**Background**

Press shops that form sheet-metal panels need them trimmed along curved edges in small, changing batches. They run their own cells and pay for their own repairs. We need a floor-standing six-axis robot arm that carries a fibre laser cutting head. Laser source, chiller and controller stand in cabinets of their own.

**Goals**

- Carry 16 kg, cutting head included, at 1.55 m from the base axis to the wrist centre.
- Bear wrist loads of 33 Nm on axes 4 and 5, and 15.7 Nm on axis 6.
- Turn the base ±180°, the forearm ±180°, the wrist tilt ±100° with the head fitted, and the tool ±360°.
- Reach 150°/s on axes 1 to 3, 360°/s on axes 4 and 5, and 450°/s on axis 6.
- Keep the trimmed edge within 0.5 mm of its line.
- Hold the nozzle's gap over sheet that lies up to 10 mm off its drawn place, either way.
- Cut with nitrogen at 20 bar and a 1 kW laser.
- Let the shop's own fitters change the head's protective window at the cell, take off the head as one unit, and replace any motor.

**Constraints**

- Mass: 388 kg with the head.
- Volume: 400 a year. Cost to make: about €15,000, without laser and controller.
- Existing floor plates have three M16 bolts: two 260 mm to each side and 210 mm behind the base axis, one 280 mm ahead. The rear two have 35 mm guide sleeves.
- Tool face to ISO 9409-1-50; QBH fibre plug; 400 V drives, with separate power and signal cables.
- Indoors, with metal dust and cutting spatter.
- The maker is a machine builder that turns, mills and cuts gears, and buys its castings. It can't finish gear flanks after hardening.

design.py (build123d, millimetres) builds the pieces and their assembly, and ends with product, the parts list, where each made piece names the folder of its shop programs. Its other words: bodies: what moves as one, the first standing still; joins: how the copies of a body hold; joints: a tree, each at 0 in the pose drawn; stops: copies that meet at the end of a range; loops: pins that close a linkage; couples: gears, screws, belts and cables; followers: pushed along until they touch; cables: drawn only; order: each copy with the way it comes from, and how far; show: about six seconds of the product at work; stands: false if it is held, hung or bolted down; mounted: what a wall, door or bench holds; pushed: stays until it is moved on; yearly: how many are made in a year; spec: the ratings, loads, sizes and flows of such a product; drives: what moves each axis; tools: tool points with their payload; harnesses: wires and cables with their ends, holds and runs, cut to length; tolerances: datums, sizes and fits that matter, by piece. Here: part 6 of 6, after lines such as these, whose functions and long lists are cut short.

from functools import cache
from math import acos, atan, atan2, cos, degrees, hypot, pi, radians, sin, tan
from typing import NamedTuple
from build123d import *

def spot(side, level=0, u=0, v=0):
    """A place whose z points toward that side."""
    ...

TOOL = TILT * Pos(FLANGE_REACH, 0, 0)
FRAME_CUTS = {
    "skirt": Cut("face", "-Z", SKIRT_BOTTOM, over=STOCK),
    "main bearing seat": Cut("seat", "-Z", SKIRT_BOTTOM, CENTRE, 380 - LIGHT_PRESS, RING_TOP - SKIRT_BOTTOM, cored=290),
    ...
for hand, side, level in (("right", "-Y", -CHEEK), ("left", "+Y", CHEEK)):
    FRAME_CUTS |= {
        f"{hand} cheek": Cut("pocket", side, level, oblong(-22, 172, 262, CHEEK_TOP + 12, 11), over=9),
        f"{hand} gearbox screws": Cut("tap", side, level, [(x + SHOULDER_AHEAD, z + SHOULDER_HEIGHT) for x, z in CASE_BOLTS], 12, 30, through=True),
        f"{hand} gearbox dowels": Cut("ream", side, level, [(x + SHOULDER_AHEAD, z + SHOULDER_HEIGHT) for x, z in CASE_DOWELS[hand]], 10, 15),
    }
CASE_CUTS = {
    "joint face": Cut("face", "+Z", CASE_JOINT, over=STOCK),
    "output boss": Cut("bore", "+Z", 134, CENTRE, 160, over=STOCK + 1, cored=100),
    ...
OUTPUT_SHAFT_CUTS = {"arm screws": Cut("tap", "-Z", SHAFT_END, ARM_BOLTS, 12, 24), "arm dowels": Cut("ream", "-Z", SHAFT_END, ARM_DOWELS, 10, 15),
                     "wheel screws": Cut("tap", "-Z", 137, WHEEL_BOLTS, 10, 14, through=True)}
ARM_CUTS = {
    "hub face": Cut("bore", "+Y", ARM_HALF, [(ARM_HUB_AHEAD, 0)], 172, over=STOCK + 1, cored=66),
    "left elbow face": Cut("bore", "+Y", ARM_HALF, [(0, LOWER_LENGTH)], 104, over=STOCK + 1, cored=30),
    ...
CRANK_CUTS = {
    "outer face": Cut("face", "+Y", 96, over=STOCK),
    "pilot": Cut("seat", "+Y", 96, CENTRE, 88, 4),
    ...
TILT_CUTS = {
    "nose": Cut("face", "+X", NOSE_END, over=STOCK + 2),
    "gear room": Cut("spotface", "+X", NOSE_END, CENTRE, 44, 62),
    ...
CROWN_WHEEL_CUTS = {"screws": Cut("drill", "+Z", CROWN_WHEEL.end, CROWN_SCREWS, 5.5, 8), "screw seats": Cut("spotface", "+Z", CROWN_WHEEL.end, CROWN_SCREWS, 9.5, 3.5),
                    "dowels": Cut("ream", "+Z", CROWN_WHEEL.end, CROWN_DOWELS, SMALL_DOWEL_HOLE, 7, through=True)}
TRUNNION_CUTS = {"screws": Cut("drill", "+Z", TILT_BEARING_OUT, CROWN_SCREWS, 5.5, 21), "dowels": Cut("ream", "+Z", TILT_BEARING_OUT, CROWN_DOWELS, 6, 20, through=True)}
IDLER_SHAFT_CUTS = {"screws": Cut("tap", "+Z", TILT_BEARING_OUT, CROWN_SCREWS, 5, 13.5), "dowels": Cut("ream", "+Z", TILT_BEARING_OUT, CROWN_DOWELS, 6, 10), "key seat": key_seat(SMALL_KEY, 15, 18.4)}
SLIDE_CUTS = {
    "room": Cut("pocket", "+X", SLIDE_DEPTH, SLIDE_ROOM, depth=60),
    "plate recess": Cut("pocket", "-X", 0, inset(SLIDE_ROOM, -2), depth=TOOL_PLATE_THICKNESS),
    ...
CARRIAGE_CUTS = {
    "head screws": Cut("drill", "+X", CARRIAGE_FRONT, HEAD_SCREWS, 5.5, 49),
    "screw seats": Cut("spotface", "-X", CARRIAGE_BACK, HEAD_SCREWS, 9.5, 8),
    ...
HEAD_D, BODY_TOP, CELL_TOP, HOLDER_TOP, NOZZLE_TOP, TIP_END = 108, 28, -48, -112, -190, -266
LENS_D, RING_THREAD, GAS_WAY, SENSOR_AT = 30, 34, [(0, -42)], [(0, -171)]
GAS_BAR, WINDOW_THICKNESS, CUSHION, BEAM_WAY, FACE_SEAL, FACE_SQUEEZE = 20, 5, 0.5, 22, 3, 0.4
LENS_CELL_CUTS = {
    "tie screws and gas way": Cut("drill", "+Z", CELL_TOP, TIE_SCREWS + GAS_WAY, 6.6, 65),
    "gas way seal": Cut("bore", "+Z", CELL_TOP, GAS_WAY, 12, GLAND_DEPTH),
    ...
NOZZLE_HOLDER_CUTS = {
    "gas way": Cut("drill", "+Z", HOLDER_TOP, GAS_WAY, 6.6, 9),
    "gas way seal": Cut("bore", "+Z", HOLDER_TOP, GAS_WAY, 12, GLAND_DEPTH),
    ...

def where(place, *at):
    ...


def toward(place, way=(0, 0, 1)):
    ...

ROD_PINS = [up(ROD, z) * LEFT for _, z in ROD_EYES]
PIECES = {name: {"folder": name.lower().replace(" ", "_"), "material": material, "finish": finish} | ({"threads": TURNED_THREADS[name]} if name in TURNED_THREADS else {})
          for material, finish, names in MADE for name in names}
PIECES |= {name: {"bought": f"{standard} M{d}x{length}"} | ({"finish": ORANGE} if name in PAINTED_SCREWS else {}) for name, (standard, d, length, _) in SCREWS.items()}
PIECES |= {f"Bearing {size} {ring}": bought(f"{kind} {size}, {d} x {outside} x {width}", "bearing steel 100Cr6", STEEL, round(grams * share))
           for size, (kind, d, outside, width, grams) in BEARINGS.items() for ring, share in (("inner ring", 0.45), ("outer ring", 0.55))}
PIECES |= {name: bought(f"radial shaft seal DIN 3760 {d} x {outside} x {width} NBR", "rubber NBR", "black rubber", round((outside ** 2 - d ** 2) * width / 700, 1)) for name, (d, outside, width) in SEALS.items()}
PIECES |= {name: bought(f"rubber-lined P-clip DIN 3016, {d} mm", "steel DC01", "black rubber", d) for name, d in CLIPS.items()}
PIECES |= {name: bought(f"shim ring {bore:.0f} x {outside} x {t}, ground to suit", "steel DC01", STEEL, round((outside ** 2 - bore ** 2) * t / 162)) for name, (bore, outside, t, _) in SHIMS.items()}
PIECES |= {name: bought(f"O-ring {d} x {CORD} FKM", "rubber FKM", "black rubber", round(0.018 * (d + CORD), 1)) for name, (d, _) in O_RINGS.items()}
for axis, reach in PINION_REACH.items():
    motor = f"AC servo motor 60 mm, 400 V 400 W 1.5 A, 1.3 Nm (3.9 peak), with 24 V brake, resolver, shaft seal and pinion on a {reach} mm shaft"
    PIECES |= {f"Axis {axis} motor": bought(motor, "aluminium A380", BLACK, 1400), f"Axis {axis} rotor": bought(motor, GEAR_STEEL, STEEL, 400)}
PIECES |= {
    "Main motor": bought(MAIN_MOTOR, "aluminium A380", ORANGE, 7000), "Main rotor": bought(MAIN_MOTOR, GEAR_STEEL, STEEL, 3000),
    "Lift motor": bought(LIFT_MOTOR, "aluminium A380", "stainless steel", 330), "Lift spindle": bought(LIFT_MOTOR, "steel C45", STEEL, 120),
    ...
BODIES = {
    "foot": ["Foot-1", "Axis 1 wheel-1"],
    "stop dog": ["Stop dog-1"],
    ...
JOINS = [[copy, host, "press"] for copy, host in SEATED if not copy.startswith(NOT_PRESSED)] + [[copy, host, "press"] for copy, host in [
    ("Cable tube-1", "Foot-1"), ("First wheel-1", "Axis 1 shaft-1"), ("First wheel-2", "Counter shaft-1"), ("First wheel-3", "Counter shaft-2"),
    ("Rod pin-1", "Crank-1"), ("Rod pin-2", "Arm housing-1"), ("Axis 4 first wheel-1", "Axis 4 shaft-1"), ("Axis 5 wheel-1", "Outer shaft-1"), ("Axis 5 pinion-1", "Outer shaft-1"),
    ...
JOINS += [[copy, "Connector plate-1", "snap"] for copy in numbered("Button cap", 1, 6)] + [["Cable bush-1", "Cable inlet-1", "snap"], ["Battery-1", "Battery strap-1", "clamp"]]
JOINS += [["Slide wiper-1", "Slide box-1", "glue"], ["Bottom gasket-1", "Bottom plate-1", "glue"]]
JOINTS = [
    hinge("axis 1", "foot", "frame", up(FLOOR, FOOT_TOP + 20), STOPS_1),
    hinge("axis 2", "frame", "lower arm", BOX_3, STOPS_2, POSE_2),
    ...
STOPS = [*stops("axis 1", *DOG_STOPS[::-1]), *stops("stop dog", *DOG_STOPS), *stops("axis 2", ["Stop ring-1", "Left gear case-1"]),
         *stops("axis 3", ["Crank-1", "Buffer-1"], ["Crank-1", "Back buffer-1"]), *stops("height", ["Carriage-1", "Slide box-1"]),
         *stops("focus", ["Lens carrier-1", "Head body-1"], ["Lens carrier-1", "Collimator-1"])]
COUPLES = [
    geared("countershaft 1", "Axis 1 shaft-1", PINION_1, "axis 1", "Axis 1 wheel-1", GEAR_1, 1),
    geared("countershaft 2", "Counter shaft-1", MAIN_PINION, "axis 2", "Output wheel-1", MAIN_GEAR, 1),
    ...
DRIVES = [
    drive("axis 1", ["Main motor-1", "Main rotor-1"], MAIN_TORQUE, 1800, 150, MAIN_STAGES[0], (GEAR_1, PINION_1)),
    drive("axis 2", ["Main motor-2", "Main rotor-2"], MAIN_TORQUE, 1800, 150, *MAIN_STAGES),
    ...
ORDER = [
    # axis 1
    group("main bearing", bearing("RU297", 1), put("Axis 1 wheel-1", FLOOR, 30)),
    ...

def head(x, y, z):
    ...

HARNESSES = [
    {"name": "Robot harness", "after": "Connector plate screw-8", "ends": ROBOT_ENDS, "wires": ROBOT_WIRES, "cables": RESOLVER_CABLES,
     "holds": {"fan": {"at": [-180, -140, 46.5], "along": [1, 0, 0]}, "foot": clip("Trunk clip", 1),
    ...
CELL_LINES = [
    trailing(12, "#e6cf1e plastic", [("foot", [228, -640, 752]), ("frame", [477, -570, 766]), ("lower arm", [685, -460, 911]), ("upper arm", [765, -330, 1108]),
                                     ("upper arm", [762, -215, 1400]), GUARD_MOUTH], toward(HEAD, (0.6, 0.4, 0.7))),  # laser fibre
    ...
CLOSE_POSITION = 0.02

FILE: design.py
CLOSE_HOLES = {
    "Output shaft": OUTPUT_SHAFT_CUTS["arm dowels"], "Lower arm": ARM_CUTS["root dowels"], "Crank": CRANK_CUTS["dowels"],
    "Frame": FRAME_CUTS["right gearbox dowels"], "Right gear case": CASE_CUTS["foot dowels"],
    "Tilt housing": TILT_CUTS["trunnion dowels"], "Trunnion": TRUNNION_CUTS["dowels"], "Idler shaft": IDLER_SHAFT_CUTS["dowels"], "Crown wheel": CROWN_WHEEL_CUTS["dowels"],
    "Slide box": SLIDE_CUTS["rod holes"], "Carriage": CARRIAGE_CUTS["bush seats"], "Lens cell": LENS_CELL_CUTS["dowels"], "Nozzle holder": NOZZLE_HOLDER_CUTS["dowels"],
}
TOLERANCES = {piece: {"features": [{"at": where(spot(cut.side, cut.level, *at), 0, 0, -2), "size": "H7", "position": CLOSE_POSITION} for at in cut.spots]}
              for piece, cut in CLOSE_HOLES.items()}

product = {
    "name": "Six-axis parallel-link arm with a fibre laser cutting head",
    "yearly": 400,
    "pieces": PIECES, "bodies": BODIES, "joins": JOINS, "joints": JOINTS, "couples": COUPLES, "drives": DRIVES, "order": ORDER, "harnesses": HARNESSES, "cables": CELL_LINES,
    "loops": [{"between": ["tie rod", "upper arm"], "at": where(ROD_PINS[1]), "axis": toward(ROD_PINS[1])}],
    "stops": STOPS, "followers": [{"joint": "stop dog", "between": ["Stop dog-1", "Frame-1"], "pushed": True}],
    "tools": [{"on": "Tool flange-1", "at": where(TOOL), "payload_kg": 16}],  # the head and its slide are 8 kg of this, not a load on top of it
    "tolerances": TOLERANCES,
    "stands": False, "mounted": ["Foot-1"],
    "spec": {"grams": 388000,
             "flows": [{"of": "nitrogen", "bar": GAS_BAR, "in": head(*GAS_WAY[0], BODY_TOP + 20), "out": head(0, 0, TIP_END + 2), "bore": 1.5}]},
    "show": [
        {"move": {"axis 1": -25, "axis 2": 26, "axis 3": 6, "axis 5": -26}, "seconds": 1.4},
        {"move": {"height": -12, "axis 4": -20, "axis 6": 40}, "seconds": 0.6},
        {"move": {"axis 1": 25, "axis 4": 20, "axis 6": -40, "height": 6}, "seconds": 1.6, "steady": True},
        {"move": {"axis 2": 8, "axis 3": 30, "axis 5": -48, "height": -6}, "seconds": 1},
        {"move": {"axis 1": -25, "axis 4": -20, "axis 6": 35}, "seconds": 1.4, "steady": True},
        {"move": {"axis 1": 0, "axis 2": 0, "axis 3": 0, "axis 4": 0, "axis 5": 0, "axis 6": 0, "height": 0}, "seconds": 1.2},
    ],
}
